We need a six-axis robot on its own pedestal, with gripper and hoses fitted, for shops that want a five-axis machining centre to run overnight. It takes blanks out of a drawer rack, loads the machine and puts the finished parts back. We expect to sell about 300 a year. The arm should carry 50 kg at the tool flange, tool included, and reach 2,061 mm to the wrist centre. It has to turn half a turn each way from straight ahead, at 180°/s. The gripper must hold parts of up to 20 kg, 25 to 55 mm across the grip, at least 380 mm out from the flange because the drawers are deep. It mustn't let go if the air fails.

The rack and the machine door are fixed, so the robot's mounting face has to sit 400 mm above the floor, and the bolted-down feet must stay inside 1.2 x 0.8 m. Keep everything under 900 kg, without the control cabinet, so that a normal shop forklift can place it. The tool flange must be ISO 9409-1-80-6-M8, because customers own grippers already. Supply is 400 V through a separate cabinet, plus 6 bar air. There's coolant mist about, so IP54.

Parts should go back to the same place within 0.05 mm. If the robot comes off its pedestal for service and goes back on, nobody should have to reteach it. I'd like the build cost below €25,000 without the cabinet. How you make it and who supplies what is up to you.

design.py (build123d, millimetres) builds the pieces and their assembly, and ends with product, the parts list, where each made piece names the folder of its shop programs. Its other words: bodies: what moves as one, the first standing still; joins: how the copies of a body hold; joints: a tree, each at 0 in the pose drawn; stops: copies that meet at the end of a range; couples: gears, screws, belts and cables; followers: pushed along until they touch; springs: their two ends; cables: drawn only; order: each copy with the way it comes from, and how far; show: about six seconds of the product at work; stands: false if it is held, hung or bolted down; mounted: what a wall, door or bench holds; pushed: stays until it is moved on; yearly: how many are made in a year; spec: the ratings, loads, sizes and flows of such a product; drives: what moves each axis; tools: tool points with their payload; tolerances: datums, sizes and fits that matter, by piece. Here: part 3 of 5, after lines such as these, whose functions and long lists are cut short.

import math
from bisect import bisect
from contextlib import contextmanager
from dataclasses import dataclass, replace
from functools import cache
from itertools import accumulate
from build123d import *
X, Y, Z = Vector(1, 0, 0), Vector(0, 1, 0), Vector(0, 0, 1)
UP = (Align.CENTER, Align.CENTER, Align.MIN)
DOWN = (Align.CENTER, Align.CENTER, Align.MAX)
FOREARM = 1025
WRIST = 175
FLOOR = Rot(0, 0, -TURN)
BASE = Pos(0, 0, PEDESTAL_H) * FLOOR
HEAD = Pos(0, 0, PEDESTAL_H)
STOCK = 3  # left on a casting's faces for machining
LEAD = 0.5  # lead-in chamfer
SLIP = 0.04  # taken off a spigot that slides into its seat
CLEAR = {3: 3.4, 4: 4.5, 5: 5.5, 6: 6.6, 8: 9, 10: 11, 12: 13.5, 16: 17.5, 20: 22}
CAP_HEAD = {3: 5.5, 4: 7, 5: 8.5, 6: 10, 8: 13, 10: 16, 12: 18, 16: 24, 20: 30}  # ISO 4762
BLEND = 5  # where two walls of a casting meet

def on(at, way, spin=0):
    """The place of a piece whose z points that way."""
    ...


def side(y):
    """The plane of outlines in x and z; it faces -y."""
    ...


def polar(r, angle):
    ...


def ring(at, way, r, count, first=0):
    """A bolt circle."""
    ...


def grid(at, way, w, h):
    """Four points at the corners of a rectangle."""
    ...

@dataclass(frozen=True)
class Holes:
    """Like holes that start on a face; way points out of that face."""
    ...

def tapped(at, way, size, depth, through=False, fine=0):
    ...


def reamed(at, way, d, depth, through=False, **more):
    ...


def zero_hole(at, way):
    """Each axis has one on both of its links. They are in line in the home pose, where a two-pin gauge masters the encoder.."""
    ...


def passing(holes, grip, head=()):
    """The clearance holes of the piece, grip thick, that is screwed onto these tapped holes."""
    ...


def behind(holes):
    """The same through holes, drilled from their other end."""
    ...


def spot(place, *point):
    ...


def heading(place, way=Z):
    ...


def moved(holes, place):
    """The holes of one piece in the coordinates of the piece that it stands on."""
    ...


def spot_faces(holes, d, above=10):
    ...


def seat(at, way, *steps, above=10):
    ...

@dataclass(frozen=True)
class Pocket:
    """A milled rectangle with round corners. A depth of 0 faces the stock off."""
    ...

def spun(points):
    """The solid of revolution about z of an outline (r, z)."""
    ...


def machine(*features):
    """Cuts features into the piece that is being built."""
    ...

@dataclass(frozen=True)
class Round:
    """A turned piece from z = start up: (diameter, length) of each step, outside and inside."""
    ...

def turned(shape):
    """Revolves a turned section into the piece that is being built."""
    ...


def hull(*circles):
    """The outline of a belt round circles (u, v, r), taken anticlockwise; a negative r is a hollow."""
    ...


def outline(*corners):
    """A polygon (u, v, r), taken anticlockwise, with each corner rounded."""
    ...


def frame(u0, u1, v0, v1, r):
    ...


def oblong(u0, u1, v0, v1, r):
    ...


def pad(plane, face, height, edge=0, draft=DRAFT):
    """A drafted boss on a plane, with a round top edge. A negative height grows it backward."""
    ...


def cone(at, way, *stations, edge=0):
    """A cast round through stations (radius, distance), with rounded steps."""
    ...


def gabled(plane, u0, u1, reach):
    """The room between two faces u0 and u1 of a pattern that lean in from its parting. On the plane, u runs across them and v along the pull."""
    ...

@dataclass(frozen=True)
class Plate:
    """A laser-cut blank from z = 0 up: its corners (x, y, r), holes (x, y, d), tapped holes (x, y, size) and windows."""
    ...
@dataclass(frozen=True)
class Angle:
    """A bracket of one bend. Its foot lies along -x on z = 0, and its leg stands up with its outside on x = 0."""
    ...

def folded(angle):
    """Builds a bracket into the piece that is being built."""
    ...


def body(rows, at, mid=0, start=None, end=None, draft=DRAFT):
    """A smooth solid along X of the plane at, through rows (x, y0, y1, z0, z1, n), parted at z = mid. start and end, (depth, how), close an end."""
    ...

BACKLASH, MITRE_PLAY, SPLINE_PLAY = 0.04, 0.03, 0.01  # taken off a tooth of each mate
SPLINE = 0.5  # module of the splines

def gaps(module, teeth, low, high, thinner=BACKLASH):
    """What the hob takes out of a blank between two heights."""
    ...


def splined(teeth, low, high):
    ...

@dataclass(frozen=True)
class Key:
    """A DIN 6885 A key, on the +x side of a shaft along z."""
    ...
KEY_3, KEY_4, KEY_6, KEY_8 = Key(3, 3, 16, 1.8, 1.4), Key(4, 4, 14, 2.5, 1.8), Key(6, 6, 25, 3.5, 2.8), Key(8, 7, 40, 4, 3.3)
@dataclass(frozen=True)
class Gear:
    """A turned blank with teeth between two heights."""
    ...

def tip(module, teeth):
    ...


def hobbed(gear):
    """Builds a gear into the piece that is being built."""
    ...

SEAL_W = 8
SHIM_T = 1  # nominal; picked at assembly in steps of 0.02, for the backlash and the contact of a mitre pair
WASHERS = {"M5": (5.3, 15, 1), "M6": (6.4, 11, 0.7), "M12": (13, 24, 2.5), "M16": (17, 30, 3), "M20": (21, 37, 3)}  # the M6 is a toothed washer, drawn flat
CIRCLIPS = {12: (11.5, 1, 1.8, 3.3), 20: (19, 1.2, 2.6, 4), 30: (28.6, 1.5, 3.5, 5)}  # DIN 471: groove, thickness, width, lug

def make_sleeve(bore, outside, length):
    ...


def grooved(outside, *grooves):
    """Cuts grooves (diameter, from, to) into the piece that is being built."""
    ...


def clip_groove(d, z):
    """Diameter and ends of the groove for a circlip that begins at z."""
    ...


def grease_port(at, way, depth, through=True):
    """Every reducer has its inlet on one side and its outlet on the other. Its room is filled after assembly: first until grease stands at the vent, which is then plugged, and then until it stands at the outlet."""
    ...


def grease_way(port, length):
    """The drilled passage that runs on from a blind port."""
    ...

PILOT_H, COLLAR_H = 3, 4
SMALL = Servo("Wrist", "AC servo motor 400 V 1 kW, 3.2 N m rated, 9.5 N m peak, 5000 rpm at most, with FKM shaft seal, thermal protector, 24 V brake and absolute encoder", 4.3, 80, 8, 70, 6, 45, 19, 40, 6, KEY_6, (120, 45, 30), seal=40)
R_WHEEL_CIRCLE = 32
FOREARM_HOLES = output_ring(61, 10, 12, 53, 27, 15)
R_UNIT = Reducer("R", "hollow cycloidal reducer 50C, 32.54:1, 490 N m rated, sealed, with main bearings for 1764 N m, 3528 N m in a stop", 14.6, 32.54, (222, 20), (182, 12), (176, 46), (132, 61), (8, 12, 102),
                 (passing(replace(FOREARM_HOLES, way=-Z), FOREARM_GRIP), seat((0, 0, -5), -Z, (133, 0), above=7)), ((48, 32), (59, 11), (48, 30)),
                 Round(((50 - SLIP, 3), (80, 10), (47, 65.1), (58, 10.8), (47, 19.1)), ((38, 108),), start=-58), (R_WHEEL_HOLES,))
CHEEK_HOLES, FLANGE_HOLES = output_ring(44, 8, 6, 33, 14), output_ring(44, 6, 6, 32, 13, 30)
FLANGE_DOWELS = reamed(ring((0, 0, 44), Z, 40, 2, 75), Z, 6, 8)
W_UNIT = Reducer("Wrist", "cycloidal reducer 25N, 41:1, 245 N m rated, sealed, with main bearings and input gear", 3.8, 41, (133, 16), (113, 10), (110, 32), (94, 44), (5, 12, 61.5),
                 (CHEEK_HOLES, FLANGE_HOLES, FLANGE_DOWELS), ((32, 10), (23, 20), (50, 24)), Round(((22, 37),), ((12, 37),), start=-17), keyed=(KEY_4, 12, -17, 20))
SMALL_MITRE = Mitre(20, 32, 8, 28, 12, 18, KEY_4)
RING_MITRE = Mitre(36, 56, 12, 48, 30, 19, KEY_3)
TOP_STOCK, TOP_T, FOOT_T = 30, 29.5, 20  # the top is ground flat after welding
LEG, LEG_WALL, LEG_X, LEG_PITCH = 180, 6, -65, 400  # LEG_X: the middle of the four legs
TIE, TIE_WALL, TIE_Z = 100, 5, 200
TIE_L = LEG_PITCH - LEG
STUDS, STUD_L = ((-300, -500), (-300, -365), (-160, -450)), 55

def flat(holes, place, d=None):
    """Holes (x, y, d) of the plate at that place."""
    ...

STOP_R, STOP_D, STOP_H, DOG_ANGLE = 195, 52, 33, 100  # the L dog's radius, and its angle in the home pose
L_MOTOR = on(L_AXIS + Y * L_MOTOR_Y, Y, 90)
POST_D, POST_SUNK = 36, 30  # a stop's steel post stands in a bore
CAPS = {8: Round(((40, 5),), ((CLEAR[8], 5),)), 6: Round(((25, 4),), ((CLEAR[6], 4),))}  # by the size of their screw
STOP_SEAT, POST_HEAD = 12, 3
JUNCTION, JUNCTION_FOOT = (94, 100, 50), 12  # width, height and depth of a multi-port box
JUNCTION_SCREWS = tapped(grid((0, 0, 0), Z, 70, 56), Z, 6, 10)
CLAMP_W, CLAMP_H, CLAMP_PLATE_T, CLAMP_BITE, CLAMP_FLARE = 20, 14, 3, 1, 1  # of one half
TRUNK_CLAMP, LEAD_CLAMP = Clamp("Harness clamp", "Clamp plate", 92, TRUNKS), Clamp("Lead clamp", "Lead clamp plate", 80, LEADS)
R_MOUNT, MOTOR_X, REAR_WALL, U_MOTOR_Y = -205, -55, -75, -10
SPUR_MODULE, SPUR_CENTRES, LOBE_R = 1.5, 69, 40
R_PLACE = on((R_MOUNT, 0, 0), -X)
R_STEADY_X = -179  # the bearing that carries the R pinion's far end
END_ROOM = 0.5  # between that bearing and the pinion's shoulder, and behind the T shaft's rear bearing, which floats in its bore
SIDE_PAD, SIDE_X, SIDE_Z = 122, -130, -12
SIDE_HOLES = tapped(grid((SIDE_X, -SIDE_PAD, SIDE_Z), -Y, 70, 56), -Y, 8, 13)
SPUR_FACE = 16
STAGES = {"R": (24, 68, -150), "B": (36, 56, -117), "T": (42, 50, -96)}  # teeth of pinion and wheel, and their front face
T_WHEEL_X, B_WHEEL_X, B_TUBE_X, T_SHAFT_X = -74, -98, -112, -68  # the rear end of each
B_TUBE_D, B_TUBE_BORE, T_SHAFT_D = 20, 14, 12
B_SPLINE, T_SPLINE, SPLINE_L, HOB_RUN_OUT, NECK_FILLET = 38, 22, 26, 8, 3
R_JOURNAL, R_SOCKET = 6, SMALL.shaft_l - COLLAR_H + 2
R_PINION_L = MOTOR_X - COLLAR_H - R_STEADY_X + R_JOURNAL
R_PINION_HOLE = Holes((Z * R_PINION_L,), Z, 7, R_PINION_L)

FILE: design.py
def pinion(axis):
    """The long R pinion runs on beyond its teeth, into a bearing."""
    teeth, _, front = STAGES[axis]
    length = MOTOR_X - COLLAR_H - front
    outside, inside = ((32, length - SPUR_FACE), (tip(SPUR_MODULE, teeth), SPUR_FACE)), ((SMALL.shaft, length),)
    if axis == "R":
        outside, inside = (*outside, (17, front - R_STEADY_X - END_ROOM), (14.99, R_JOURNAL + END_ROOM)), ((SMALL.shaft, R_SOCKET), (0, R_PINION_L - R_SOCKET))
    return Gear(SPUR_MODULE, teeth, Round(outside, inside), length - SPUR_FACE, length, SMALL.key, SMALL.shaft)


PINIONS = {axis: pinion(axis) for axis in STAGES}
WHEELS = {
    "R": Gear(SPUR_MODULE, STAGES["R"][1], Round(((tip(SPUR_MODULE, STAGES["R"][1]), 14),), ((31.99, 7), (29, 3), (50, 4))), 0, 14),
    "B": Gear(SPUR_MODULE, 56, Round(((44, 4), (tip(SPUR_MODULE, 56), 14), (36, 14)), ((31.99, 10), (26, 4), (B_TUBE_D - 0.04, 18))), 4, 18, KEY_3, B_TUBE_D),
    "T": Gear(SPUR_MODULE, 50, Round(((15, 2), (22, 5), (tip(SPUR_MODULE, 50), 14), (18, 3)), ((T_SHAFT_D - 0.02, 24),), 0.3), 7, 21, KEY_4, T_SHAFT_D)}
R_WHEEL_BOLTS = passing(tapped(ring((0, 0, 14), -Z, R_WHEEL_CIRCLE, 6), -Z, 5, 0), 14, (10, 6))


@cache
def make_pinion(axis):
    with BuildPart() as gear:
        hobbed(PINIONS[axis])
        if axis == "R":
            machine(R_PINION_HOLE)
    return gear.part


@cache
def make_wheel(axis):
    with BuildPart() as gear:
        hobbed(WHEELS[axis])
        if axis == "R":
            machine(R_WHEEL_BOLTS)
    return gear.part


# ---------------------------------------------------------------- forearm: an aluminium tube, parted through its axis
ROOT_X = R_MOUNT - R_UNIT.output[1]  # the R carrier's face
FORK_X = 230  # the fork's rear face, from the wrist centre
NOSE_X = FORK_X - FOREARM
NOSE_R, NOSE_T, NOSE_BOLT_R, COLLAR_D, COLLAR_T = 66, 20, 58, 102, 8
FOREARM_SKIN = ((72, 250), (73, 390), (64, 450), (51, 540), (48, 766), (NOSE_R, 771), (NOSE_R, 805))  # radius, and distance from the elbow
FOREARM_ROOM = ((14, 224), (14, 302), (60, 310), (62, 386), (53, 448), (41, 538), (38, 735), (33, 755), (33, 830))
FORK_HOLES = tapped(ring((FORK_X, 0, 0), X, NOSE_BOLT_R, 10, 18), X, 6, 17)
COLLAR_HOLES = tapped(ring((FORK_X, 0, 0), X, 45.5, 4), X, 4, 10)
ROOT_SEAL = 25  # the seal's air face, from the R carrier's face
FOREARM_ZERO = zero_hole((-280, 0, 72.2), Z)
NOSE_BOLTS = passing(moved(FORK_HOLES, Pos(-FOREARM, 0, 0)), NOSE_T)
BIT_TILT = 8  # a long, straight ball-end bit that leans out by this reaches the nose's screws past the forearm's swell and the R reducer
FORK_DOWEL = reamed([(FORK_X, 0, NOSE_BOLT_R)], X, 6, 8)
# The R reducer's grease leaves its carrier by a slot in the root's face and two drilled ways, between two of the screws
R_OUTLET, R_OUTLET_R = grease_port((-284, 73, 0), Y, 12, False), 34
R_OUTLET_WAYS = Holes((Vector(ROOT_X, R_OUTLET_R, 0),), X, 8, ROOT_X - R_OUTLET.at[0].X + 4, through=False), grease_way(R_OUTLET, R_OUTLET.at[0].Y - R_OUTLET_R)
FOREARM_CUTS = (
    seat((ROOT_X + 5, 0, 0), X, (156, 0), (R_UNIT.output[0], 5, 1), (42, 17, LEAD), (35, 5 + ROOT_SEAL, LEAD), (32, 48)), moved(replace(FOREARM_HOLES, way=-Z), R_PLACE),
    Pocket(Vector(ROOT_X, R_OUTLET_R - 6, 0), X, 12, 24, 5, 3, 0), R_OUTLET_WAYS[0],
    seat((NOSE_X, 0, 0), -X, (2 * NOSE_R + 8, 0), (COLLAR_D, COLLAR_T + 0.5, 1)), behind(NOSE_BOLTS), replace(moved(FORK_DOWEL, Pos(-FOREARM, 0, 0)), way=-X, depth=9))
NOSE_GROOVE = (NOSE_BOLT_R - 6, 12)  # a disc cutter faces the back of the flange: radius and width


def blended(stations, radii):
    """The solid of revolution along -x through stations (radius, distance), with its corners rounded."""
    corners = [(0, stations[0][1])] * bool(stations[0][0]) + list(stations) + [(0, stations[-1][1])] * bool(stations[-1][0])
    with BuildPart() as solid:
        with BuildSketch(Plane.XZ) as section:
            Polygon(*corners, align=None)
            for (r, z), radius in zip(stations, radii):
                if radius:
                    fillet(section.vertices().sort_by_distance((r, z, 0))[0], radius)
        revolve(axis=Axis.Z)
    return on((0, 0, 0), -X) * solid.part


@cache
def forearm_casting():
    return blended(FOREARM_SKIN, (0, 250, 0, 500, 5, 2, 0)) & gabled(Plane.XZ, NOSE_X - STOCK + 1, ROOT_X + 5 + STOCK - 1, 80)


@cache
def forearm_core():
    return blended(FOREARM_ROOM, (0, 6, 8, 200, 0, 400, 30, 30, 0))


@cache
def make_forearm():
    with BuildPart() as forearm:
        add(forearm_casting())
        add(forearm_core(), mode=Mode.SUBTRACT)
        machine(*FOREARM_CUTS, R_OUTLET, R_OUTLET_WAYS[1], FOREARM_ZERO)
        add(on((NOSE_X + NOSE_T, 0, 0), X) * make_sleeve(2 * NOSE_GROOVE[0], 2 * NOSE_R + 10, NOSE_GROOVE[1]), mode=Mode.SUBTRACT)
    return forearm.part


@dataclass(frozen=True)
class LongShaft:
    """Its keyed rear end lies on z = 0, and its far end is splined."""
    d: float
    bore: float
    length: float
    spline: int
    key: Key
    key_z: float
    clips: tuple  # where each circlip begins

    @property
    def grooves(self):
        return [clip_groove(self.d, z) for z in self.clips]

    @property
    def neck(self):
        """The hob runs out into it."""
        return SPLINE * (self.spline - 3), self.length - SPLINE_L - HOB_RUN_OUT, self.length - SPLINE_L

    @property
    def nose(self):
        """The taper (r, z) by which the spline finds its socket."""
        return (self.d / 2 + LEAD / 2, self.length - 3), (self.d / 2 - LEAD, self.length)


B_STUB_END, T_STUB_END = 300, 254  # from the wrist centre
B_TUBE = LongShaft(B_TUBE_D, B_TUBE_BORE, B_TUBE_X + FOREARM - B_STUB_END + SPLINE_L - 4, B_SPLINE, KEY_3, 9, (B_TUBE_X - ROOT_X - 1.2, B_TUBE_X - ROOT_X + 12, WHEELS["B"].blank.inside[-1][1]))
T_SHAFT = LongShaft(T_SHAFT_D, 0, T_SHAFT_X + FOREARM - T_STUB_END + 15, T_SPLINE, KEY_4, 18, (T_SHAFT_X - B_WHEEL_X + 10,))
STEADY_X, STEADY = -480, Round(((B_TUBE_BORE - SLIP, 12),), ((T_SHAFT_D + 0.05, 12),), 0.3)


@cache
def make_steady_bush():
    """Carries the T shaft midway in the B tube, so that it would whirl only at over twice its top speed.."""
    with BuildPart() as bush:
        turned(STEADY)
    return bush.part


@cache
def make_long_shaft(shaft):
    with BuildPart() as bar:
        Cylinder(shaft.d / 2, shaft.length, align=UP)
        if shaft.bore:
            Hole(shaft.bore / 2)
        grooved(shaft.d + 2, *shaft.grooves)
        root, low, high = shaft.neck
        with BuildSketch(Plane.XZ):
            SlotCenterPoint((root / 2 + NECK_FILLET, (low + high) / 2), (root / 2 + NECK_FILLET, high), 2 * NECK_FILLET)
        revolve(axis=Axis.Z, mode=Mode.SUBTRACT)
        add(gaps(SPLINE, shaft.spline, shaft.length - SPLINE_L, shaft.length, SPLINE_PLAY), mode=Mode.SUBTRACT)
        add(spun([*shaft.nose, (shaft.d, shaft.length)]), mode=Mode.SUBTRACT)
        machine(shaft.key.slot(shaft.d, shaft.key_z))
    return bar.part


# ---------------------------------------------------------------- wrist fork: aluminium, parted at z = 0; sizes from the wrist centre
APEX_X, IDLER_X = 150, 82.5  # the cross shafts, and the idlers of the cheeks' gear trains
CHEEK_T, B_CHEEK, T_CHEEK = 16, 103, -82  # outer faces
CHEEK_R = (70, 62)
CROSS_R, CROSS_ROOM = 52, 43
FORK_ROWS = ((142, -74, 95, -49, 49, 5), (185, -77, 98, -58, 58, 4), (212, -68, 74, -65, 65, 2.4), (226, -66, 66, -66, 66, 2), (242, -66, 66, -66, 66, 2))
CARTRIDGE_D, CARTRIDGE_FLANGE = 50, 8
INPUT_D, INPUT_X = 78, 206
COVER_RIM, COVER_SEAT, COVER_H, COVER_ROOM, COVER_INSET = 9, 8, 37, 31.5, (7.5, 14, 20)  # insets of the screws, the dome and its room


@dataclass(frozen=True)
class Cartridge:
    """Carries a gear shaft in two 6001 bearings. Its nose lies on z = 0.."""
    name: str
    length: float
    flange: float
    bolts: tuple  # size, count, radius, first angle
    more_holes: tuple = ()  # of a reducer's carrier, which is screwed on through the flange
    rim: float = CARTRIDGE_FLANGE  # the flange's thickness under the screws; a thinner rim takes cap heads under the cheek's gear
    grease_ways: int = 0

    @property
    def housing(self):
        hub = ((CARTRIDGE_D, CARTRIDGE_FLANGE - self.rim),) * (self.rim < CARTRIDGE_FLANGE)
        return Round(((CARTRIDGE_D - (0 if self.name == "Long" else SLIP), self.length - CARTRIDGE_FLANGE), (self.flange, self.rim), *hub), ((27.99, 8), (24, self.length - 16), (27.99, 8)))

    @property
    def ways(self):
        """They lead the grease past the sealed bearings, into the cheek's cover."""
        return Holes(ring((0, 0, self.length), Z, 19.5, self.grease_ways, 15), Z, 5, self.length)

    @property
    def holes(self):
        size, count, r, first = self.bolts
        return tapped(ring((0, 0, self.length - CARTRIDGE_FLANGE), Z, r, count, first), Z, size, 2 * size - 2 * (size > 6))

    @property
    def flange_holes(self):
        others = (moved(holes, Pos(0, 0, self.length - CARTRIDGE_FLANGE - holes.at[0].Z)) for holes in self.more_holes)
        return [passing(holes, self.rim) for holes in (self.holes, *others)]

    @property
    def shaft(self):
        return Round(((12, GEAR_SEAT + 8), (16, self.length - 16), (12, GEAR_SEAT + 8)), start=-GEAR_SEAT)

    @property
    def keys(self):
        return -GEAR_L / 2, self.length + GEAR_L / 2

    @property
    def shaft_cuts(self):
        return (*(KEY_4.slot(12, z) for z in self.keys), tapped([(0, 0, -GEAR_SEAT)], -Z, 5, 11), tapped([(0, 0, self.length + GEAR_SEAT)], Z, 5, 11))


GEAR_L, GEAR_SEAT, CHEEK_FACE = 18, 17.5, 12
LONG, SHORT = Cartridge("Long", 58, 72, (5, 4, 30.5, 45)), Cartridge("Short", 47, 80, (8, 6, 33, 0), (FLANGE_HOLES,), 4, 2)
B_INPUT, B_CROSS = (on((x, B_CHEEK + CARTRIDGE_FLANGE - SHORT.length, 0), Y) for x in (0, APEX_X))
TRUNNION, T_CROSS = (on((x, T_CHEEK - CARTRIDGE_FLANGE + LONG.length, 0), -Y) for x in (0, APEX_X))
T_INPUT = on((-SMALL_MITRE.apex, 0, 0), -X)
CHEEKS = (on((0, B_CHEEK, 0), Y), on((0, T_CHEEK, 0), -Y))
COVER_SCREWS = tapped([(*polar(CHEEK_R[0] - COVER_INSET[0], a), 0) for a in (125, 180, 235)] + [(x, k * (CHEEK_R[0] - COVER_INSET[0] + x * (CHEEK_R[1] - CHEEK_R[0]) / APEX_X), 0) for x in (35, 115) for k in (1, -1)]
                      + [Vector(APEX_X, 0) + Vector(*polar(CHEEK_R[1] - COVER_INSET[0], a)) for a in (40, -40)], Z, 5, 10)

B_MOUNT = B_CHEEK - CHEEK_T - W_UNIT.output[1]
B_PLACE = on((0, B_MOUNT, 0), Y)
# The B carrier's twelve cap screws are of class 12.9 and hold 990 N m by friction, against the drive's 612. Two hardened dowels, which the cartridge's flange traps, keep it from slipping in a crash.
CHEEK_BOLTS = [passing(moved(holes, B_PLACE), CHEEK_T) for holes in (CHEEK_HOLES, FLANGE_HOLES)]
CHEEK_DOWELS = reamed([p + Y * CHEEK_T for p in moved(FLANGE_DOWELS, B_PLACE).at], Y, FLANGE_DOWELS.d, CHEEK_T, True)
FORK_GAP = Pocket(Vector(5, (B_CHEEK + T_CHEEK) / 2, 75), Z, 182, B_CHEEK - T_CHEEK - 2 * CHEEK_T, 10, 76, 1)
FORK_GREASE = [grease_port((170, y, way.Z * 52), way, 20) for y, way in ((-25, Z), (35, -Z))]
FORK_ZERO = zero_hole((0, B_CHEEK - CHEEK_T / 2, CHEEK_R[0]), Z)
FORK_CUTS = (
    FORK_GAP, replace(FORK_GAP, at=FORK_GAP.at - Z * 150, way=-Z),
    *(Pocket(spot(cheek, 72, 0, 0), heading(cheek), 310, 160, 10) for cheek in CHEEKS),
    *(seat(spot(cheek, x, 0, 0), heading(cheek), (CARTRIDGE_D, depth, 0.5), above=0) for cheek in CHEEKS for x, depth in ((0, CHEEK_T + 1), (APEX_X, 50))),
    *(moved(holes, cheek) for cheek in CHEEKS for holes in (COVER_SCREWS, reamed([(IDLER_X, 0, 0)], Z, 12, CHEEK_T + 2, True))),
    *CHEEK_BOLTS, CHEEK_DOWELS, moved(SHORT.holes, B_CROSS), moved(LONG.holes, TRUNNION), moved(LONG.holes, T_CROSS),
    seat((FORK_X, 0, 0), X, (2 * NOSE_R + 8, 0), (INPUT_D, FORK_X - APEX_X, 1)), FORK_HOLES, FORK_DOWEL, COLLAR_HOLES,
    *(spot_faces(port, 16, 6)[0] for port in FORK_GREASE), *FORK_GREASE)


def cheek_outline(inset=0):
    return hull((0, 0, CHEEK_R[0] - inset), (APEX_X, 0, CHEEK_R[1] - inset))


@cache
def fork_casting():
    with BuildPart() as neck:
        add(body(FORK_ROWS, Plane.XY))
        add(gabled(Plane.XZ, 0, FORK_X + STOCK - 1, 70), mode=Mode.INTERSECT)
    with BuildPart() as fork:
        for low in (B_CHEEK - CHEEK_T, T_CHEEK):
            add(extrude(side(0) * cheek_outline(), 200, both=True, mode=Mode.PRIVATE) & gabled(Plane.YZ, low - STOCK + 1, low + CHEEK_T + STOCK - 1, 75))
        add(cone((APEX_X, 0, 0), Y, (CROSS_R, T_CHEEK + 5), (CROSS_R, B_CHEEK - 5)))
        fillet(fork.edges(Select.NEW), BLEND)
        add(neck.part)
    return fork.part


@cache
def fork_core():
    """The room of the mitre gears, with its three necks."""
    with BuildPart() as room:
        add(cone((APEX_X, 0, 0), Y, (21, T_CHEEK - 30), (21, -46), (CROSS_ROOM, -42), (CROSS_ROOM, 56), (21, 60), (21, B_CHEEK + 30)))
        add(cone((0, 0, 0), X, (35, APEX_X), (35, FORK_X + 35)))
    return room.part


@cache
def make_wrist_fork():
    with BuildPart() as fork:
        add(fork_casting())
        add(fork_core(), mode=Mode.SUBTRACT)
        machine(*FORK_CUTS, FORK_ZERO)
    return fork.part


COVER_BOLTS = passing(COVER_SCREWS, COVER_SEAT)
COVER_GREASE = [grease_port((x, 0, COVER_H - 1), Z, COVER_H - COVER_ROOM) for x in (-30, APEX_X + 25)]
COVER_CUTS = (Pocket(Vector(72, 0, 0), -Z, 310, 160, 10), *spot_faces(COVER_BOLTS, 10, 3), COVER_BOLTS, *(spot_faces(port, 16, 3)[0] for port in COVER_GREASE), *COVER_GREASE)


@cache
def cover_casting():
    with BuildPart() as cover:
        add(pad(Plane.XY.offset(-STOCK), cheek_outline(), COVER_RIM + STOCK, 2, 2))
        add(pad(Plane.XY, cheek_outline(COVER_INSET[1]), COVER_H, 9, 2))
        fillet(cover.edges(Select.NEW), 2)
    return cover.part


@cache
def cover_core():
    return pad(Plane.XY.offset(-STOCK), cheek_outline(COVER_INSET[2] - 0.5), COVER_ROOM + STOCK, 4)


@cache
def make_cheek_cover():
    with BuildPart() as cover:
        add(cover_casting())
        add(cover_core(), mode=Mode.SUBTRACT)
        machine(*COVER_CUTS)
    return cover.part


@cache
def make_cartridge(kind):
    with BuildPart() as housing:
        turned(kind.housing)
        machine(*kind.flange_holes, kind.ways)
    return housing.part


@cache
def make_gear_shaft(kind):
    with BuildPart() as shaft:
        turned(kind.shaft)
        machine(*kind.shaft_cuts)
    return shaft.part


def cheek_gear(teeth):
    return Gear(SPUR_MODULE, teeth, Round(((15, 1), (26, GEAR_L - CHEEK_FACE - 1), (tip(SPUR_MODULE, teeth), CHEEK_FACE)), ((12, GEAR_L),), 0.3), GEAR_L - CHEEK_FACE, GEAR_L, KEY_4, 12)


CHEEK_GEARS = {"Cheek pinion": cheek_gear(40), "Cheek wheel": cheek_gear(60), "Idler": Gear(SPUR_MODULE, 50, Round(((tip(SPUR_MODULE, 50), CHEEK_FACE),), ((24, 2), (27.99, CHEEK_FACE - 2))), 0, CHEEK_FACE)}
IDLER_Z = CARTRIDGE_FLANGE + GEAR_L - CHEEK_FACE
IDLER_AXLE = Round(((12.03, CHEEK_T - 1), (16, IDLER_Z + 2), (12, 7.5)), start=1 - CHEEK_T)
AXLE_HOLE = tapped([(0, 0, IDLER_Z + 9.5)], Z, 5, 11)
INPUT_SPAN = 56  # over its two 6806 bearings; the seal on the B stub follows
INPUT_CARTRIDGE = Round(((INPUT_D - SLIP, FORK_X - INPUT_X), (COLLAR_D - SLIP, COLLAR_T), (56, 36)), ((41.99, 7), (38, INPUT_SPAN - 14), (41.99, 11), (47, SEAL_W)))
INPUT_PLACE = on((INPUT_X, 0, 0), X)
COLLAR_BOLTS = passing(moved(COLLAR_HOLES, INPUT_PLACE.inverse()), COLLAR_T, (8, 4.5))
STUB_X = APEX_X + SMALL_MITRE.apex
STUB_SPAN = 40  # over the two 6901 bearings in the B stub
MOUTH_L, B_SOCKET = 2, 30  # a plain mouth leads each long shaft into its spline
B_STUB = Round(((30.01, INPUT_X + INPUT_SPAN - STUB_X), (33, 3), (28, B_STUB_END - INPUT_X - INPUT_SPAN - 3)), ((23.99, STUB_SPAN), (21, B_STUB_END - STUB_X - STUB_SPAN - B_SOCKET), (18.1, B_SOCKET - MOUTH_L), (21, MOUTH_L)))
B_STUB_CLIP, B_STUB_KEY_Z = INPUT_X - STUB_X - RING_MITRE.grip - SHIM_T - CIRCLIPS[30][1], 14
B_STUB_KEY, B_STUB_GROOVE = KEY_3.slot(30, B_STUB_KEY_Z), clip_groove(30, B_STUB_CLIP)
T_STUB = Round(((12, GEAR_SEAT + STUB_SPAN), (15, 1), (17, T_STUB_END - STUB_X - STUB_SPAN - 1)), ((0, GEAR_SEAT + T_STUB_END - STUB_X - MOUTH_L), (13, MOUTH_L)), start=-GEAR_SEAT)
T_SOCKET, T_SOCKET_DEPTH = Holes((Vector(0, 0, T_STUB_END - STUB_X),), Z, 10.1, 23, through=False), 17
T_STUB_CUTS = (KEY_4.slot(12, -GEAR_L / 2), tapped([(0, 0, -GEAR_SEAT)], -Z, 5, 11), T_SOCKET)
T_SPACER = Round(((15, STUB_SPAN - 12),), ((12.1, STUB_SPAN - 12),), 0.3)


@cache
def make_cheek_gear(name):
    with BuildPart() as gear:
        hobbed(CHEEK_GEARS[name])
    return gear.part


@cache
def make_idler_axle():
    with BuildPart() as axle:
        turned(IDLER_AXLE)
        machine(AXLE_HOLE)
    return axle.part


@cache
def make_input_cartridge():
    with BuildPart() as housing:
        turned(INPUT_CARTRIDGE)
        machine(COLLAR_BOLTS)
    return housing.part


@cache
def make_b_stub():
    """Takes the B tube's spline, and carries the T stub inside it.."""
    with BuildPart() as stub:
        turned(B_STUB)
        grooved(32, B_STUB_GROOVE)
        machine(B_STUB_KEY)
        add(splined(B_SPLINE, B_STUB.length - B_SOCKET, B_STUB.length), mode=Mode.SUBTRACT)
    return stub.part


@cache
def make_t_stub():
    with BuildPart() as stub:
        turned(T_STUB)
        machine(*T_STUB_CUTS)
        add(splined(T_SPLINE, T_STUB_END - STUB_X - T_SOCKET_DEPTH, T_STUB_END - STUB_X), mode=Mode.SUBTRACT)
    return stub.part


@cache
def make_t_spacer():
    with BuildPart() as spacer:
        turned(T_SPACER)
    return spacer.part


# ---------------------------------------------------------------- bend housing: aluminium, parted at z = 0
FLANGE_T = 23
T_MOUNT = FLANGE_T + W_UNIT.output[1] - WRIST
T_PLACE = on((T_MOUNT, 0, 0), -X)
BEND_R, TRUNNION_Y = 67.5, -62
BEND_ROWS = ((-120, -BEND_R, BEND_R, -BEND_R, BEND_R, 2), (-100, -BEND_R, BEND_R, -BEND_R, BEND_R, 2), (-84, -60, 60, -65, 65, 2.8), (-55, -58, 50, -64, 64, 3.6), (-4, -56, 38, -46, 46, 3.4))
B_GREASE = [grease_port((0, -5, way.Z * 63), way, 35) for way in (Z, -Z)]  # inlet and vent of the mitres and the B reducer, whose outlet is in the far cheek's cover
T_GREASE = [grease_port((-89, way.Y * 59, 0), way, 26) for way in (Y, -Y)]  # inlet and vent of the T reducer, whose outlet is in the tool flange
BEND_ZEROS = zero_hole((0, 22, BEND_R + 0.5), Z), zero_hole((-88, 0, 65.7), Z)  # for B and for T
BEND_CUTS = (
    seat((0, B_MOUNT, 0), Y, (2 * BEND_R + 5, 0), (W_UNIT.pilot[0], W_UNIT.pilot[1] + 2, 1), (60, 72), above=25), moved(W_UNIT.holes, B_PLACE),
    seat((0, TRUNNION_Y, 0), -Y, (104, 0), (72, SEAL_W + 1, 1), (64.98, SEAL_W + 9, 0.5), (58, 36)),
    seat((T_MOUNT, 0, 0), -X, (2 * BEND_R + 8, 0), (W_UNIT.pilot[0], W_UNIT.pilot[1] + 2, 1), (78, 26), (CARTRIDGE_D, 95, 0.5)), moved(W_UNIT.holes, T_PLACE), moved(LONG.holes, T_INPUT),
    *(spot_faces(port, 14)[0] for port in T_GREASE), *T_GREASE)


@cache
def bend_casting():
    with BuildPart() as nose:
        add(body(BEND_ROWS, Plane.XY))
        add(gabled(Plane.XZ, T_MOUNT - STOCK + 1, 20, 70), mode=Mode.INTERSECT)
    with BuildPart() as housing:
        add(cone((0, 0, 0), Y, (46, TRUNNION_Y - 8), (52, -40), (BEND_R + 0.5, 20), (BEND_R + 0.5, B_MOUNT + 8)))
        add(gabled(Plane.YZ, TRUNNION_Y - STOCK + 1, B_MOUNT + STOCK - 1, 70), mode=Mode.INTERSECT)
        add(nose.part)
        fillet(housing.edges(Select.NEW), BLEND)
    return housing.part


@cache
def bend_core():
    with BuildPart() as room:
        add(cone((0, 0, 0), Y, (26, TRUNNION_Y - 30), (26, 32), (52, 35), (52, B_MOUNT + 30)))
        add(cone((0, 0, 0), -X, (21, 0), (21, 84), (35, 86), (35, 140)))
    return room.part


@cache
def make_bend_housing():
    with BuildPart() as housing:
        add(bend_casting())
        add(bend_core(), mode=Mode.SUBTRACT)
        machine(*BEND_CUTS, *B_GREASE, *BEND_ZEROS)
    return housing.part


# The tool flange's face is ISO 9409-1-80-6-M8.
SPIGOT_D, SPIGOT_L, FLANGE_SPIN = 50, 5, -13
TOOL_FLANGE = Round(((SPIGOT_D - SLIP, SPIGOT_L), (100, FLANGE_T)), ((0, SPIGOT_L + FLANGE_T - 8), (SPIGOT_D, 8)), 1, -SPIGOT_L)
TOOL_HOLES = tapped(ring((0, 0, FLANGE_T), Z, 40, 6, 30), Z, 8, 14)
TOOL_DOWEL = reamed([(40, 0, FLANGE_T)], Z, 8, 10)
T_CARRIER = Rot(0, 0, FLANGE_SPIN) * Pos(0, 0, -W_UNIT.output[1])
FLANGE_LARGE_HOLES = replace(CHEEK_HOLES, at=tuple(p for k, p in enumerate(CHEEK_HOLES.at) if k % 3))  # four of the carrier's six M8: the tool's dowel and the grease way lie by the other two
FLANGE_BOLTS = [passing(moved(holes, T_CARRIER), FLANGE_T, head) for holes, head in ((FLANGE_HOLES, (10.5, 8)), (FLANGE_LARGE_HOLES, (13.5, 9)))]  # ten cap screws of class 12.9 hold the drive's peak torque by friction
FLANGE_ZERO = zero_hole((TOOL_FLANGE.outside[1][0] / 2, 0, 6), X)
FLANGE_PIN = reamed([spot(T_CARRIER, FLANGE_DOWELS.at[0])], -Z, FLANGE_DOWELS.d, 9)  # the spigot centres the flange, and one diamond pin clocks it
T_OUTLET = grease_port((-TOOL_FLANGE.outside[1][0] / 2, 0, 8), -X, 11, False)  # two drilled ways lead to it from the T carrier's bore
T_OUTLET_WAYS = Holes((Vector(0, 0, -SPIGOT_L),), -Z, 8, SPIGOT_L + T_OUTLET.at[0].Z + 2, through=False), grease_way(T_OUTLET, -T_OUTLET.at[0].X)


@cache
def make_tool_flange():
    with BuildPart() as flange:
        turned(TOOL_FLANGE)
        machine(TOOL_HOLES, TOOL_DOWEL, *FLANGE_BOLTS, FLANGE_PIN, FLANGE_ZERO, T_OUTLET, *T_OUTLET_WAYS)
    return flange.part


# ---------------------------------------------------------------- gripper on its extension arm
ADAPTER_T, BAR_H, BAR_W, BAR_L, RISER_L = 20, 50, 60, 505, 120
GRIPPER_AT = 415  # along the bar
HUB_D, HUB_H = 105, 40  # the bar's tenon stands in this hub
ADAPTER = Round(((SPIGOT_D - SLIP, SPIGOT_L), (125, ADAPTER_T), (HUB_D, HUB_H)), (), 1, -SPIGOT_L)
TENON_H, TENON_W, TENON_R, TENON_PLAY = BAR_H - 6, BAR_W - 6, 10, 0.3  # its two screws draw it against the mortise's +x wall, and the other three stand clear
TENON = frame(-TENON_H / 2, TENON_H / 2, -TENON_W / 2, TENON_W / 2, TENON_R)
MORTISE = Pocket(Vector(-TENON_PLAY / 2, 0, ADAPTER_T + HUB_H), Z, TENON_H + TENON_PLAY, TENON_W + TENON_PLAY, TENON_R, HUB_H + 1, 0, lead=1)
BAR_HOLES = tapped([(TENON[1][0], 0, z) for z in (12, 30)], X, 8, 24)
ADAPTER_BOLTS = passing(moved(TOOL_HOLES, Pos(0, 0, -FLANGE_T)), ADAPTER_T + HUB_H, (15, HUB_H + 7))
BAR_BOLTS = passing(moved(BAR_HOLES, Pos(0, 0, ADAPTER_T)), HUB_D / 2 - TENON[1][0], (15, 10))
ADAPTER_DOWEL = replace(moved(TOOL_DOWEL, Pos(0, 0, -FLANGE_T)), way=-Z, depth=11)
GRIPPER_L, GRIPPER_W, GRIPPER_H, JAW_L, JAW_W, JAW_SUNK, JAW_PROUD, JAW_STROKE = 234, 120, 80, 80, 40, 20, 4, 25
JAW_X, RACK = GRIPPER_L / 2 - 6 - JAW_L / 2, 8
GRIPPER_PLACE = on((BAR_H * 1.5, 0, GRIPPER_AT), X)
GRIPPER_HOLES = tapped(grid((0, 0, 0), -Z, 90, 36), -Z, 8, 14)
GRIPPER_BOLTS = passing(moved(GRIPPER_HOLES, GRIPPER_PLACE), 2 * BAR_H)
RISER_PLACE = Pos(BAR_H, 0, GRIPPER_AT - RISER_L / 2)
RISER_HOLES = passing(moved(GRIPPER_HOLES, RISER_PLACE.inverse() * GRIPPER_PLACE), BAR_H)
GRIPPER_DOWELS = reamed([(x, 0, 0) for x in (-25, 25)], -Z, 8, 11)
BAR_DOWELS = reamed([(BAR_H / 2, 0, GRIPPER_AT + p.X) for p in GRIPPER_DOWELS.at], X, 8, 10, jig=True)
RISER_DOWELS = moved(replace(BAR_DOWELS, way=-X, depth=11), RISER_PLACE.inverse()), moved(BAR_DOWELS, Pos(0, 0, -RISER_PLACE.position.Z))
CHECK_VALVE, CHECK_PLACE = (24, 64, 20), on((-GRIPPER_L / 2, 0, 25), -X)  # flanged onto the gripper's two ports
CHECK_HOLES = tapped([(0, y, 0) for y in (-24, 24)], Z, 6, 12)
JAW_HOLES = tapped([(x, 0, JAW_SUNK + JAW_PROUD) for x in (0, 24)], Z, 8, 14)
FINGER_T, FINGER_TIP, FINGER_H = 14, 22, 45
FINGER_BOLTS = passing(moved(JAW_HOLES, Pos(0, 0, -JAW_SUNK - JAW_PROUD)), FINGER_T)
JAW_DOWELS = reamed([(12, y, JAW_SUNK + JAW_PROUD) for y in (-13, 13)], Z, 6, 8)
FINGER_PINS = replace(moved(JAW_DOWELS, Pos(0, 0, FINGER_T - JAW_SUNK - JAW_PROUD)), depth=FINGER_T, through=True)
FINGER_VEE, TOOTH_PITCH, TOOTH_DEPTH = 7, 4, 1.5  # a vee centres round work, and teeth bite across it
FINGER_TEETH = tuple(FINGER_H - TOOTH_PITCH * k for k in range(1, 9))
FINGER_STEP = Pocket(Vector(FINGER_TIP / 2 + 10, 0, FINGER_H), Z, JAW_L - FINGER_TIP + 20, JAW_W + 22, 10, FINGER_H - FINGER_T, 1)
GUIDE_D, GUIDE_FOOT, HOSE_D = 76, 35, 35
GUIDE_HOLES = tapped([(GUIDE_FOOT, 0, z) for z in (10, 34)], X, 6, GUIDE_FOOT - HOSE_D / 2, True)
GUIDES = {name: Round(((GUIDE_D, length),), ((HOSE_D + 2, length),), 3) for name, length in (("Hose guide", 44), ("Front guide", 90))}
GUIDE_GROOVES = {"Hose guide": (), "Front guide": ((GUIDE_D - 8, 20, 24), (GUIDE_D - 8, 66, 70))}  # diameter, from, to
HOLDER_L, HOLDER_R = 30, 28
HOLDER_HOLES = tapped([(GUIDE_FOOT, y, HOLDER_L / 2) for y in (-18, 18)], X, 6, 12)
TOOL_HOLDER = Location(Plane((-HOLDER_L / 2, -BAR_W / 2 - GUIDE_FOOT, 84), x_dir=Y, z_dir=X))
TOOL_HOLDER_BOLTS = passing(moved(HOLDER_HOLES, TOOL_HOLDER), BAR_W)
BAR_CUTS = (BAR_HOLES, replace(GRIPPER_BOLTS, depth=BAR_H), BAR_DOWELS, TOOL_HOLDER_BOLTS)


@cache
def make_tool_adapter():
    with BuildPart() as adapter:
        turned(ADAPTER)
        machine(MORTISE, ADAPTER_BOLTS, BAR_BOLTS, ADAPTER_DOWEL)
    return adapter.part


@cache
def make_tool_bar():
    with BuildPart() as bar:
        extrude(outline(*TENON), HUB_H)
        with Locations((0, 0, HUB_H)):
            Box(BAR_H, BAR_W, BAR_L - HUB_H, align=UP)
        machine(*BAR_CUTS)
    return bar.part


@cache
def make_riser():
    with BuildPart() as riser:
        Box(BAR_H, BAR_W, RISER_L, align=UP)
        machine(RISER_HOLES, *RISER_DOWELS)
    return riser.part


@cache
def make_gripper_body():
    with BuildPart() as gripper:
        Box(GRIPPER_L, GRIPPER_W, GRIPPER_H, align=UP)
        chamfer(gripper.edges().filter_by(Axis.X).group_by(Axis.Z)[-1], 10)
        with Locations([(k * (JAW_X - JAW_STROKE / 2), 0, GRIPPER_H) for k in (1, -1)]):
            Box(JAW_L + JAW_STROKE, JAW_W + 0.2, JAW_SUNK, align=DOWN, mode=Mode.SUBTRACT)
        with Locations((0, 0, GRIPPER_H - JAW_SUNK)):
            Box(2 * JAW_X + 20, 2 * RACK + 2, RACK + 0.1, align=DOWN, mode=Mode.SUBTRACT)
        machine(GRIPPER_HOLES, GRIPPER_DOWELS, moved(CHECK_HOLES, CHECK_PLACE))
    return gripper.part


@cache
def make_check_valve():
    """Shuts the air into the gripper if the supply or a line fails."""
    w, h, deep = CHECK_VALVE
    with BuildPart() as valve:
        extrude(oblong(-w / 2, w / 2, -h / 2, h / 2, 3), deep)
        machine(passing(CHECK_HOLES, deep))
    return valve.part


@cache
def make_gripper_jaw():
    with BuildPart() as jaw:
        Box(JAW_L, JAW_W, JAW_SUNK + JAW_PROUD, align=UP)
        with Locations((0, 0.5, 0)):
            Box(JAW_X + 10, RACK, RACK, align=(Align.MAX, Align.MIN, Align.MAX))
        machine(JAW_HOLES, JAW_DOWELS)
    return jaw.part


@cache
def make_finger():
    with BuildPart() as finger:
        Box(JAW_L, JAW_W, FINGER_H, align=UP)
        machine(FINGER_STEP, FINGER_BOLTS, FINGER_PINS)
        with BuildSketch():
            with Locations((-JAW_L / 2, 0)):
                RegularPolygon(FINGER_VEE, 4)
        extrude(amount=FINGER_H, mode=Mode.SUBTRACT)
        with BuildSketch(Plane.XZ):
            with Locations([(-JAW_L / 2, z) for z in FINGER_TEETH]):
                RegularPolygon(TOOTH_DEPTH, 4)
        extrude(amount=JAW_W, both=True, mode=Mode.SUBTRACT)
    return finger.part


def guide_flat(name):
    length = GUIDES[name].length
    return Pocket(Vector(GUIDE_FOOT, 0, length / 2), X, length + 20, 60, 8, above=5)


@cache
def make_guide(name):
    with BuildPart() as guide:
        turned(GUIDES[name])
        grooved(GUIDE_D + 2, *GUIDE_GROOVES[name])
        machine(guide_flat(name), GUIDE_HOLES)
    return guide.part


@cache
def make_hose_clamp():
    """Holds an end of the conduit by its ribs, so that no pull reaches the lines inside."""
    with BuildPart() as clamp:
        extrude(hull((0, 0, HOLDER_R), (GUIDE_FOOT - 2, 2 - HOLDER_R, 2), (GUIDE_FOOT - 2, HOLDER_R - 2, 2)), HOLDER_L)
        Hole((HOSE_D - 1) / 2)
        machine(HOLDER_HOLES)
    return clamp.part


# ---------------------------------------------------------------- dress pack on the elbow; plates are drawn in x and z
DRESS_T, GUARD_T, SPACER_L, RAIL, RAIL_Z = 6, 4, 18, 30, -8
CARRIER_PLACE = on((0, -SIDE_PAD, 0), -Y)
GUARD_PLACE = CARRIER_PLACE * Pos(0, 0, DRESS_T)
SIDE_PLACE = GUARD_PLACE * Pos(0, 0, SPACER_L)
RAIL_FROM, RAIL_TO, RAIL_Y = 10, -493, -SIDE_PAD - 2 * DRESS_T - SPACER_L - RAIL / 2
RAIL_PLACE = on((RAIL_FROM, RAIL_Y, RAIL_Z), -X)
HOSE_Z, HOSE_FROM, HOSE_TO, HOSE_SLIDE = RAIL_Z + RAIL / 2 + GUIDE_FOOT, 150, -515, 160
REAR_GUIDE_X, FRONT_GUIDE_X, RING_L, RING_D = 6, -425, 20, 66
RAIL_GUIDES = {name: on((x, RAIL_Y, HOSE_Z), -X, 180) for name, x in (("Hose guide", REAR_GUIDE_X), ("Front guide", FRONT_GUIDE_X))}
# The rear loop is 589 long between guide and clamp, and keeps a radius of 110 when the whole stroke is drawn out of it. For this its clamp hangs beside the U motor
HOSE_BRACKET_T, LOOP_X = 5, 274
LOOP_HOLDER = Location(Plane((82, -228, -175), x_dir=Z, z_dir=-X))
HOSE_BRACKET_PLACE = Location(Plane((92, -SIDE_PAD - DRESS_T, LOOP_HOLDER.position.Z + GUIDE_FOOT + HOSE_BRACKET_T), x_dir=Z, z_dir=-Y))
HOSE_BRACKET_HOLES = tapped([(-28, y, 0) for y in (-12, -27)], Z, 6, DRESS_T, True)
HOSE_BRACKET = Angle(HOSE_BRACKET_T, 70, 38, 130, HOSE_BRACKET_T, passing(HOSE_BRACKET_HOLES, HOSE_BRACKET_T),
                     passing(replace(moved(HOLDER_HOLES, HOSE_BRACKET_PLACE.inverse() * LOOP_HOLDER), way=X), HOSE_BRACKET_T))
HOSE_SAG, HOSE_LEAD, WEAR_RING_AT = Vector(-900, -180, -105), 125, 70  # its bend under the wrist, its run into the tool's clamp, and its wear ring past that bend
SPRING_X = -125
# The spring gives 0.65 N/mm: 33 N at rest and 137 N at the stop. Its wire works from 154 to 646 MPa; it is valve-spring wire, shot-peened and preset, which bears a range of 600.
SPRING_WIRE, SPRING_D, SPRING_COILS, SPRING_L, SPRING_FREE = 3, 49, 13, SPRING_X - FRONT_GUIDE_X, 350
RAIL_SLOT = ((15, 4), (12.5, 4), (12.5, 8), (9.5, 8), (6, 4.5))  # half a T-slot, from its lip inward
RAIL_WEB = RAIL_SLOT[-1][0]
RAIL_BOLTS = [passing(moved(GUIDE_HOLES, RAIL_PLACE.inverse() * place), RAIL) for place in RAIL_GUIDES.values()]
RAIL_HOLES = tapped([(0, RAIL / 2, z) for z in (60, 260, 490)], Y, 6, RAIL / 2 + RAIL_WEB, True)
RING_STOPS = tapped([(RAIL / 2, 0, RAIL_FROM - x) for x in (SPRING_X + RING_L + CAP_HEAD[6] / 2, SPRING_X - HOSE_SLIDE - CAP_HEAD[6] / 2)], X, 6, 15)  # two screw heads end the ring's stroke, and the front one lies under the spring's coils
GUARD_SCREWS = tapped([(x, y, 0) for x, y in ((-81, 120), (6, 120), (119, -97), (162, -43))], Z, 6, DRESS_T, True)
REAR_GUARD_SCREWS = tapped([(x, y, 0) for x in (198, 228) for y in (-102, -52)] + [(212, 40, 0)], Z, 6, DRESS_T, True)
MEDIA_BOX, VALVE_PLACE = GUARD_PLACE * Pos(-140, -118, 0), GUARD_PLACE * Pos(-160, 118, 0)
HIGH_HOLES, LOW_HOLES = (replace(SIDE_HOLES, at=tuple(p for p in SIDE_HOLES.at if (p.Z > SIDE_Z) == high)) for high in (True, False))
SPACER_HOLES = tapped([(x, -SIDE_PAD, z) for x, z in ((26, -10), (26, -38), (-190, -40))], -Y, 6, DRESS_T, True)
VALVE, VALVE_SCREWS = (64, 42, 28), tapped([(x, 0, 0) for x in (-22, 22)], Z, 6, DRESS_T, True)
CARRIER = Plate(DRESS_T, ((-206, -100, 30), (-160, -250, 15), (-92, -250, 15), (-80, -125, 20), (94, -125, 15), (94, -198, 10), (200, -198, 50), (242, -140, 40), (242, 50, 30), (140, 136, 60), (-198, 136, 15)),
                flat(SIDE_HOLES, CARRIER_PLACE),
                flat(SPACER_HOLES, CARRIER_PLACE, 6) + flat(moved(HOSE_BRACKET_HOLES, HOSE_BRACKET_PLACE), GUARD_PLACE, 6) + flat(GUARD_SCREWS, Pos(), 6) + flat(REAR_GUARD_SCREWS, Pos(), 6) + flat(moved(JUNCTION_SCREWS, MEDIA_BOX), GUARD_PLACE, 6) + flat(moved(VALVE_SCREWS, VALVE_PLACE), GUARD_PLACE, 6),
                (frame(66, 145, -75, 85, 15), frame(-10, 56, -112, -70, 12), frame(-174, -146, 107, 129, 6)))
GUARD = Plate(GUARD_T, ((55, -120, 6), (184, -120, 6), (184, 142, 80), (-125, 142, 10), (-125, 98, 15), (55, 98, 40)), flat(GUARD_SCREWS, Pos()))
SIDE_PLATE = Plate(DRESS_T, ((-735, -66, 8), (42, -54, 8), (42, 6, 8), (-735, 6, 8)), flat(LOW_HOLES, SIDE_PLACE) + flat(SPACER_HOLES, SIDE_PLACE) + flat(moved(RAIL_HOLES, RAIL_PLACE), SIDE_PLACE))
REAR_GUARD_PLACE = Location(Plane((254, -SIDE_PAD - DRESS_T - GUARD_T, -25), x_dir=X, z_dir=Y))
REAR_GUARD_BOLTS = passing(moved(REAR_GUARD_SCREWS, REAR_GUARD_PLACE.inverse() * GUARD_PLACE), GUARD_T)
REAR_GUARD = Angle(GUARD_T, 190, 68, 230, 5, REAR_GUARD_BOLTS, Holes(tuple(Vector(0, y, z) for y in (-50, 0, 50) for z in (70, 120, 170)), X, 24, GUARD_T), 15)
SPACER = Round(((20, SPACER_L),), ((CLEAR[8], SPACER_L),))


@cache
def make_dress_plate(plate):
    with BuildPart() as sheet:
        extrude(plate.blank(), plate.t)
    return sheet.part


@cache
def make_rear_guard():
    with BuildPart() as guard:
        folded(REAR_GUARD)
    return guard.part


@cache
def make_hose_bracket():
    with BuildPart() as bracket:
        folded(HOSE_BRACKET)
    return bracket.part


@cache
def make_spacer():
    with BuildPart() as spacer:
        turned(SPACER)
    return spacer.part


def rail_section():
    slot = [(-y, x) for x, y in RAIL_SLOT] + [(y, x) for x, y in RAIL_SLOT[::-1]]
    half = [(-RAIL / 2, RAIL / 2), *slot, (RAIL / 2, RAIL / 2)]
    return half + [(-x, -y) for x, y in half]


@cache
def make_rail():
    with BuildPart() as rail:
        with BuildSketch():
            Polygon(*rail_section()[::-1], align=None)
        extrude(amount=RAIL_FROM - RAIL_TO)
        machine(RAIL_HOLES, RING_STOPS, *RAIL_BOLTS)
    return rail.part


@cache
def make_hose():
    """The straight run of the conduit, which slides in the guides. Its bends are among the cables, and its ribs are left off."""
    return make_sleeve(HOSE_D - 8, HOSE_D, HOSE_FROM - HOSE_TO)


@cache
def make_hose_ring():
    with BuildPart() as clamp:
        turned(Round(((RING_D, RING_L),), ((HOSE_D, RING_L),), 1))
    return clamp.part


@cache
def make_return_spring():
    """The room that its coils take round the hose."""
    return make_sleeve(SPRING_D - 2 * SPRING_WIRE, SPRING_D, SPRING_L)


@cache
def make_valve():
    with BuildPart() as valve:
        add(pad(Plane.XY, oblong(-VALVE[0] / 2, VALVE[0] / 2, -VALVE[1] / 2, VALVE[1] / 2, 5), VALVE[2], 3, 1))
        machine(passing(VALVE_SCREWS, VALVE[2], (14, VALVE[2] - JUNCTION_FOOT)))
    return valve.part


# ---------------------------------------------------------------- assembly: every copy, its body and its step
# Motors, reducers, cheek covers, the wrist and the connector box are set on sealing compound. Screws in turning shafts and in carriers get thread locker.
# The controller ends every axis's range; S, L and U also meet a stop two or three degrees beyond it, which holds the drive's peak torque.
# A buffer or post that has been struck at speed is renewed. The ball bearings are sealed on both sides.
PLACES, BODIES, JOINS, JOINTS, COUPLES, STOPS, STEPS = {}, {"base": []}, [], [], [], [], [[]]


def xyz(v):
    return [round(c, 4) for c in v]


def copy_of(name, link, place):
    PLACES.setdefault(name, []).append(place)
    BODIES.setdefault(link, []).append(f"{name}-{len(PLACES[name])}")
    return BODIES[link][-1]


def step(copies, way, travel):
    """The first step of a group needs no way in."""
    STEPS[-1].append({"put": copies} | ({"from": xyz(way), "travel": travel} if STEPS[-1] else {}))
    return copies


def fit_all(name, link, *places, way=Z, travel=80):
    """Puts copies in from a way in their own coordinates."""
    return step([copy_of(name, link, place) for place in places], heading(places[0], way), travel)


def fit(*what, **how):
    return fit_all(*what, **how)[-1]


@contextmanager
def group(name, way, travel):
    STEPS.append([])
    yield
    steps = STEPS.pop()
    alone = not STEPS[-1]
    STEPS[-1] += [{"group": name, "steps": steps}, {"put": [f"@{name}"]} | ({} if alone else {"from": xyz(way), "travel": travel})]


def join(how, piece, *others):
    JOINS.extend([piece, other, how] for other in others)
    return piece


def screw(link, place, holes, length, kind="Screw", washer=None, deep=10):
    """Screws through these clearance holes of the piece at that place."""
    size = next(d for d, hole in CLEAR.items() if abs(hole - holes.d) < 0.3)
    seats = [place * on(p - holes.way * holes.sunk, holes.way) for p in holes.at]
    if washer:
        fit(f"Washer {washer}", link, *seats, travel=30)
        seats = [p * Pos(0, 0, WASHERS[washer][2]) for p in seats]
    fit(f"{kind} M{size}x{length}", link, *seats, travel=length + deep + holes.sunk)


def screw_past(link, place, holes, size, straight, lean):
    """A ring of screws round the forearm: the driver has a straight run on each one's axis, and comes to it leaning out."""
    middle = sum(holes.at, Vector()) / len(holes.at)
    for p in holes.at:
        approach = holes.way * math.cos(math.radians(lean)) + (p - middle).normalized() * math.sin(math.radians(lean))
        STEPS[-1].append({"put": [copy_of(f"Screw {size}", link, place * on(p, holes.way))], "path": [xyz(heading(place, way)) for way in (holes.way * straight, approach * 560)]})


def dowels(link, place, holes, length, kind="Dowel"):
    """Pins, driven to the bottom of these reamed holes."""
    return fit_all(f"{kind} {holes.d}x{length}", link, *(place * on(p - holes.way * holes.depth, holes.way) for p in holes.at), travel=length + 10)


def diamond_seat(holes):
    """The bottom of the first of two reamed holes, with x toward the second."""
    return Location(Plane(holes.at[0] - holes.way * holes.depth, x_dir=holes.at[1] - holes.at[0], z_dir=holes.way))


def diamond_pin(link, place, holes, length):
    return fit(f"Diamond pin {holes.d}x{length}", link, place * diamond_seat(holes), travel=length + 10)


def pin_pair(link, place, holes, length, kind="Dowel"):
    """A round pin and a diamond pin, which go in whatever the distance of their holes scatters."""
    return *dowels(link, place, replace(holes, at=holes.at[1:]), length, kind), diamond_pin(link, place, holes, length)


def end_screw(link, place):
    """A washer and a screw that draw a hub onto a shaft's end."""
    screw(link, place, Holes((Vector(),), Z, CLEAR[5], 0), 10, "Button screw", "M5")


def pinion_cap(name, link, place, size, length):
    fit(name, link, place, travel=30)
    fit(f"Screw M{size}x{length}", link, place * Pos(0, 0, CAPS[size].length), travel=length + 10)


def bearing(name, inner, outer, place, way=Z, travel=60):
    return step([copy_of(f"Bearing {name} inner", inner, place), copy_of(f"Bearing {name} outer", outer, place)], heading(place, way), travel)


def key(kind, link, shaft, d, z):
    return fit(kind.name, link, shaft * kind.place(d, z), travel=15)


def grease(link, place, *ports, sunk=0):
    for port in ports:
        fit("Grease plug", link, place * on(port.at[0] - port.way * sunk, port.way), travel=30)


def hinge(name, on_link, moves, place, **more):
    JOINTS.append({"name": name, "type": "hinge", "on": on_link, "moves": moves, "at": xyz(place.position), "axis": xyz(heading(place)), **more})


def spins(link, on_link, place, drive, ratio, follower, driver, **more):
    """A shaft on a hinge of its own, geared to another joint."""
    hinge(link, on_link, link, place)
    COUPLES.append({"follows": link, "drive": drive, "ratio": ratio, "between": [follower, driver], **more})


def meshed(driver, teeth, follower, its_teeth, apex_back=0):
    """The follower's place, turned until its teeth lie in the driver's gaps, and its turns for one of the driver's."""
    toward = [heading(b) * apex_back if apex_back else b.position - a.position for a, b in ((driver, follower), (follower, driver))]
    angles = [math.degrees(math.atan2(v.dot(heading(p, Y)), v.dot(heading(p, X)))) for v, p in zip(toward, (driver, follower))]
    sense = math.copysign(1, heading(driver).cross(toward[0]).dot(heading(follower).cross(toward[1])))
    return follower * Rot(0, 0, angles[1] - (0.5 + sense * angles[0] * teeth / 360) * 360 / its_teeth), sense * teeth / its_teeth


def flipped(place, z=0):
    return place * Pos(0, 0, z) * Rot(180, 0, 0)


UNITS = {}  # axis and "gearing" or "motor": the copies that its joints and its drive name


def reducer(axis, unit, place, case, carrier, sleeve, way=Z, travel=200, spin=0, cage=None):
    parts = [copy_of(f"{unit.size} reducer case", case, place), copy_of(f"{unit.size} reducer carrier", carrier, place * Rot(0, 0, spin))]
    parts += [copy_of(f"{unit.size} reducer {part}", link, place) for part, link in (("input", sleeve), ("bearing", cage)) if link]
    step(parts, heading(place, way), travel)
    UNITS[f"{axis} gearing"] = parts[2:] if cage == case else parts[2:0:-1]


def motor(axis, servo, place, link, shaft, rotor, cage=None):
    """A motor with the key in its shaft."""
    parts = [copy_of(f"{servo.size} {part}", on_link, at) for part, on_link, at in (
        ("stator", link, place), ("rotor", rotor, shaft), ("motor bearing", cage or link, place), ("brake", link, place), ("encoder", link, place))]
    if servo.seal:
        parts.append(copy_of(f"{servo.size} motor seal", link, place))
    UNITS[f"{axis} motor"] = step(parts, -heading(place), 0)[:2]
    key(servo.key, rotor, shaft, servo.shaft, servo.key_z)


def mount(servo, place, link, length):
    screw(link, place, passing(servo.holes, servo.plate), length, deep=sum(servo.lengths))
    for kind in servo.plugs:
        socket = place * servo.socket(kind)
        plug = fit(kind.name, link, socket, travel=20)
        if place == HEAD * L_MOTOR:  # these plugs are brought in under the motor
            STEPS[-1][-1] = {"put": [plug], "path": [xyz(heading(socket, way)) for way in (Z * 12, X * 50, -Z * 200)]}

def junction_box(kind, link, place):
    fit(kind.name, link, place)
    screw(link, place, passing(JUNCTION_SCREWS, JUNCTION[2], (14, JUNCTION[2] - JUNCTION_FOOT)), 20)
    for k, (plug, *_) in enumerate(kind.sockets):
        fit(plug.name, link, place * kind.socket(k), travel=20)


def harness_clamp(link, place, kind=TRUNK_CLAMP):
    fit(kind.name, link, place)
    fit(kind.name, link, flipped(place, 2 * CLAMP_H), way=-Z)
    fit(kind.cover, link, place * Pos(0, 0, 2 * CLAMP_H))
    screw(link, place, passing(kind.holes, 2 * CLAMP_H + CLAMP_PLATE_T), 40)


def stop_pads(link, place, stops, post="Stop post", sunk=POST_SUNK):
    seats = [place * on(p, Y) for p in stops]
    fit("Stop pad", link, *seats)
    fit(post, link, *(flipped(p, STOP_H) for p in seats), way=-Z, travel=sunk + 50)
    fit("Screw M12x60", link, *(p * Pos(0, 0, STOP_SEAT + POST_SUNK - sunk) for p in seats), travel=sunk + 70)


def fit_pedestal():
    middle = FLOOR * Pos(LEG_X, 0, 0)
    turns = (Pos(), Pos(0, 0, FOOT_T) * Rot(180, 0, 0), Rot(0, 0, 180), Pos(0, 0, FOOT_T) * Rot(0, 180, 0))
    corners = ((-1, -1), (-1, 1), (1, 1), (1, -1))
    with group("pedestal", Z, 0):
        legs = step([copy_of("Leg", "base", middle * Pos(x * LEG_PITCH / 2, y * LEG_PITCH / 2, FOOT_T) * Rot(0, 0, -90 * y)) for x, y in corners], Z, 0)
        for k in range(4):
            join("weld", fit("Tie", "base", middle * Rot(0, 0, -90 * k) * on((-LEG_PITCH / 2, -TIE_L / 2, TIE_Z), Y), way=-Y, travel=300), legs[k], legs[(k + 1) % 4])
        for leg, turn in zip(legs, turns):
            join("weld", step([copy_of("Foot", "base", middle * turn)], -Z, 60)[0], leg)
        join("weld", fit("Top plate", "base", BASE * Pos(0, 0, -TOP_T)), *legs)
    studs = [middle * Pos(-x * u, -y * v, 0) for x, y in corners for u, v in STUDS]
    fit("Anchor stud", "base", *(p * Pos(0, 0, STUD_L) for p in studs))
    fit("Washer M20", "base", *(p * Pos(0, 0, FOOT_T) for p in studs))
    fit("Nut M20", "base", *(p * Pos(0, 0, FOOT_T + WASHERS["M20"][2]) for p in studs))
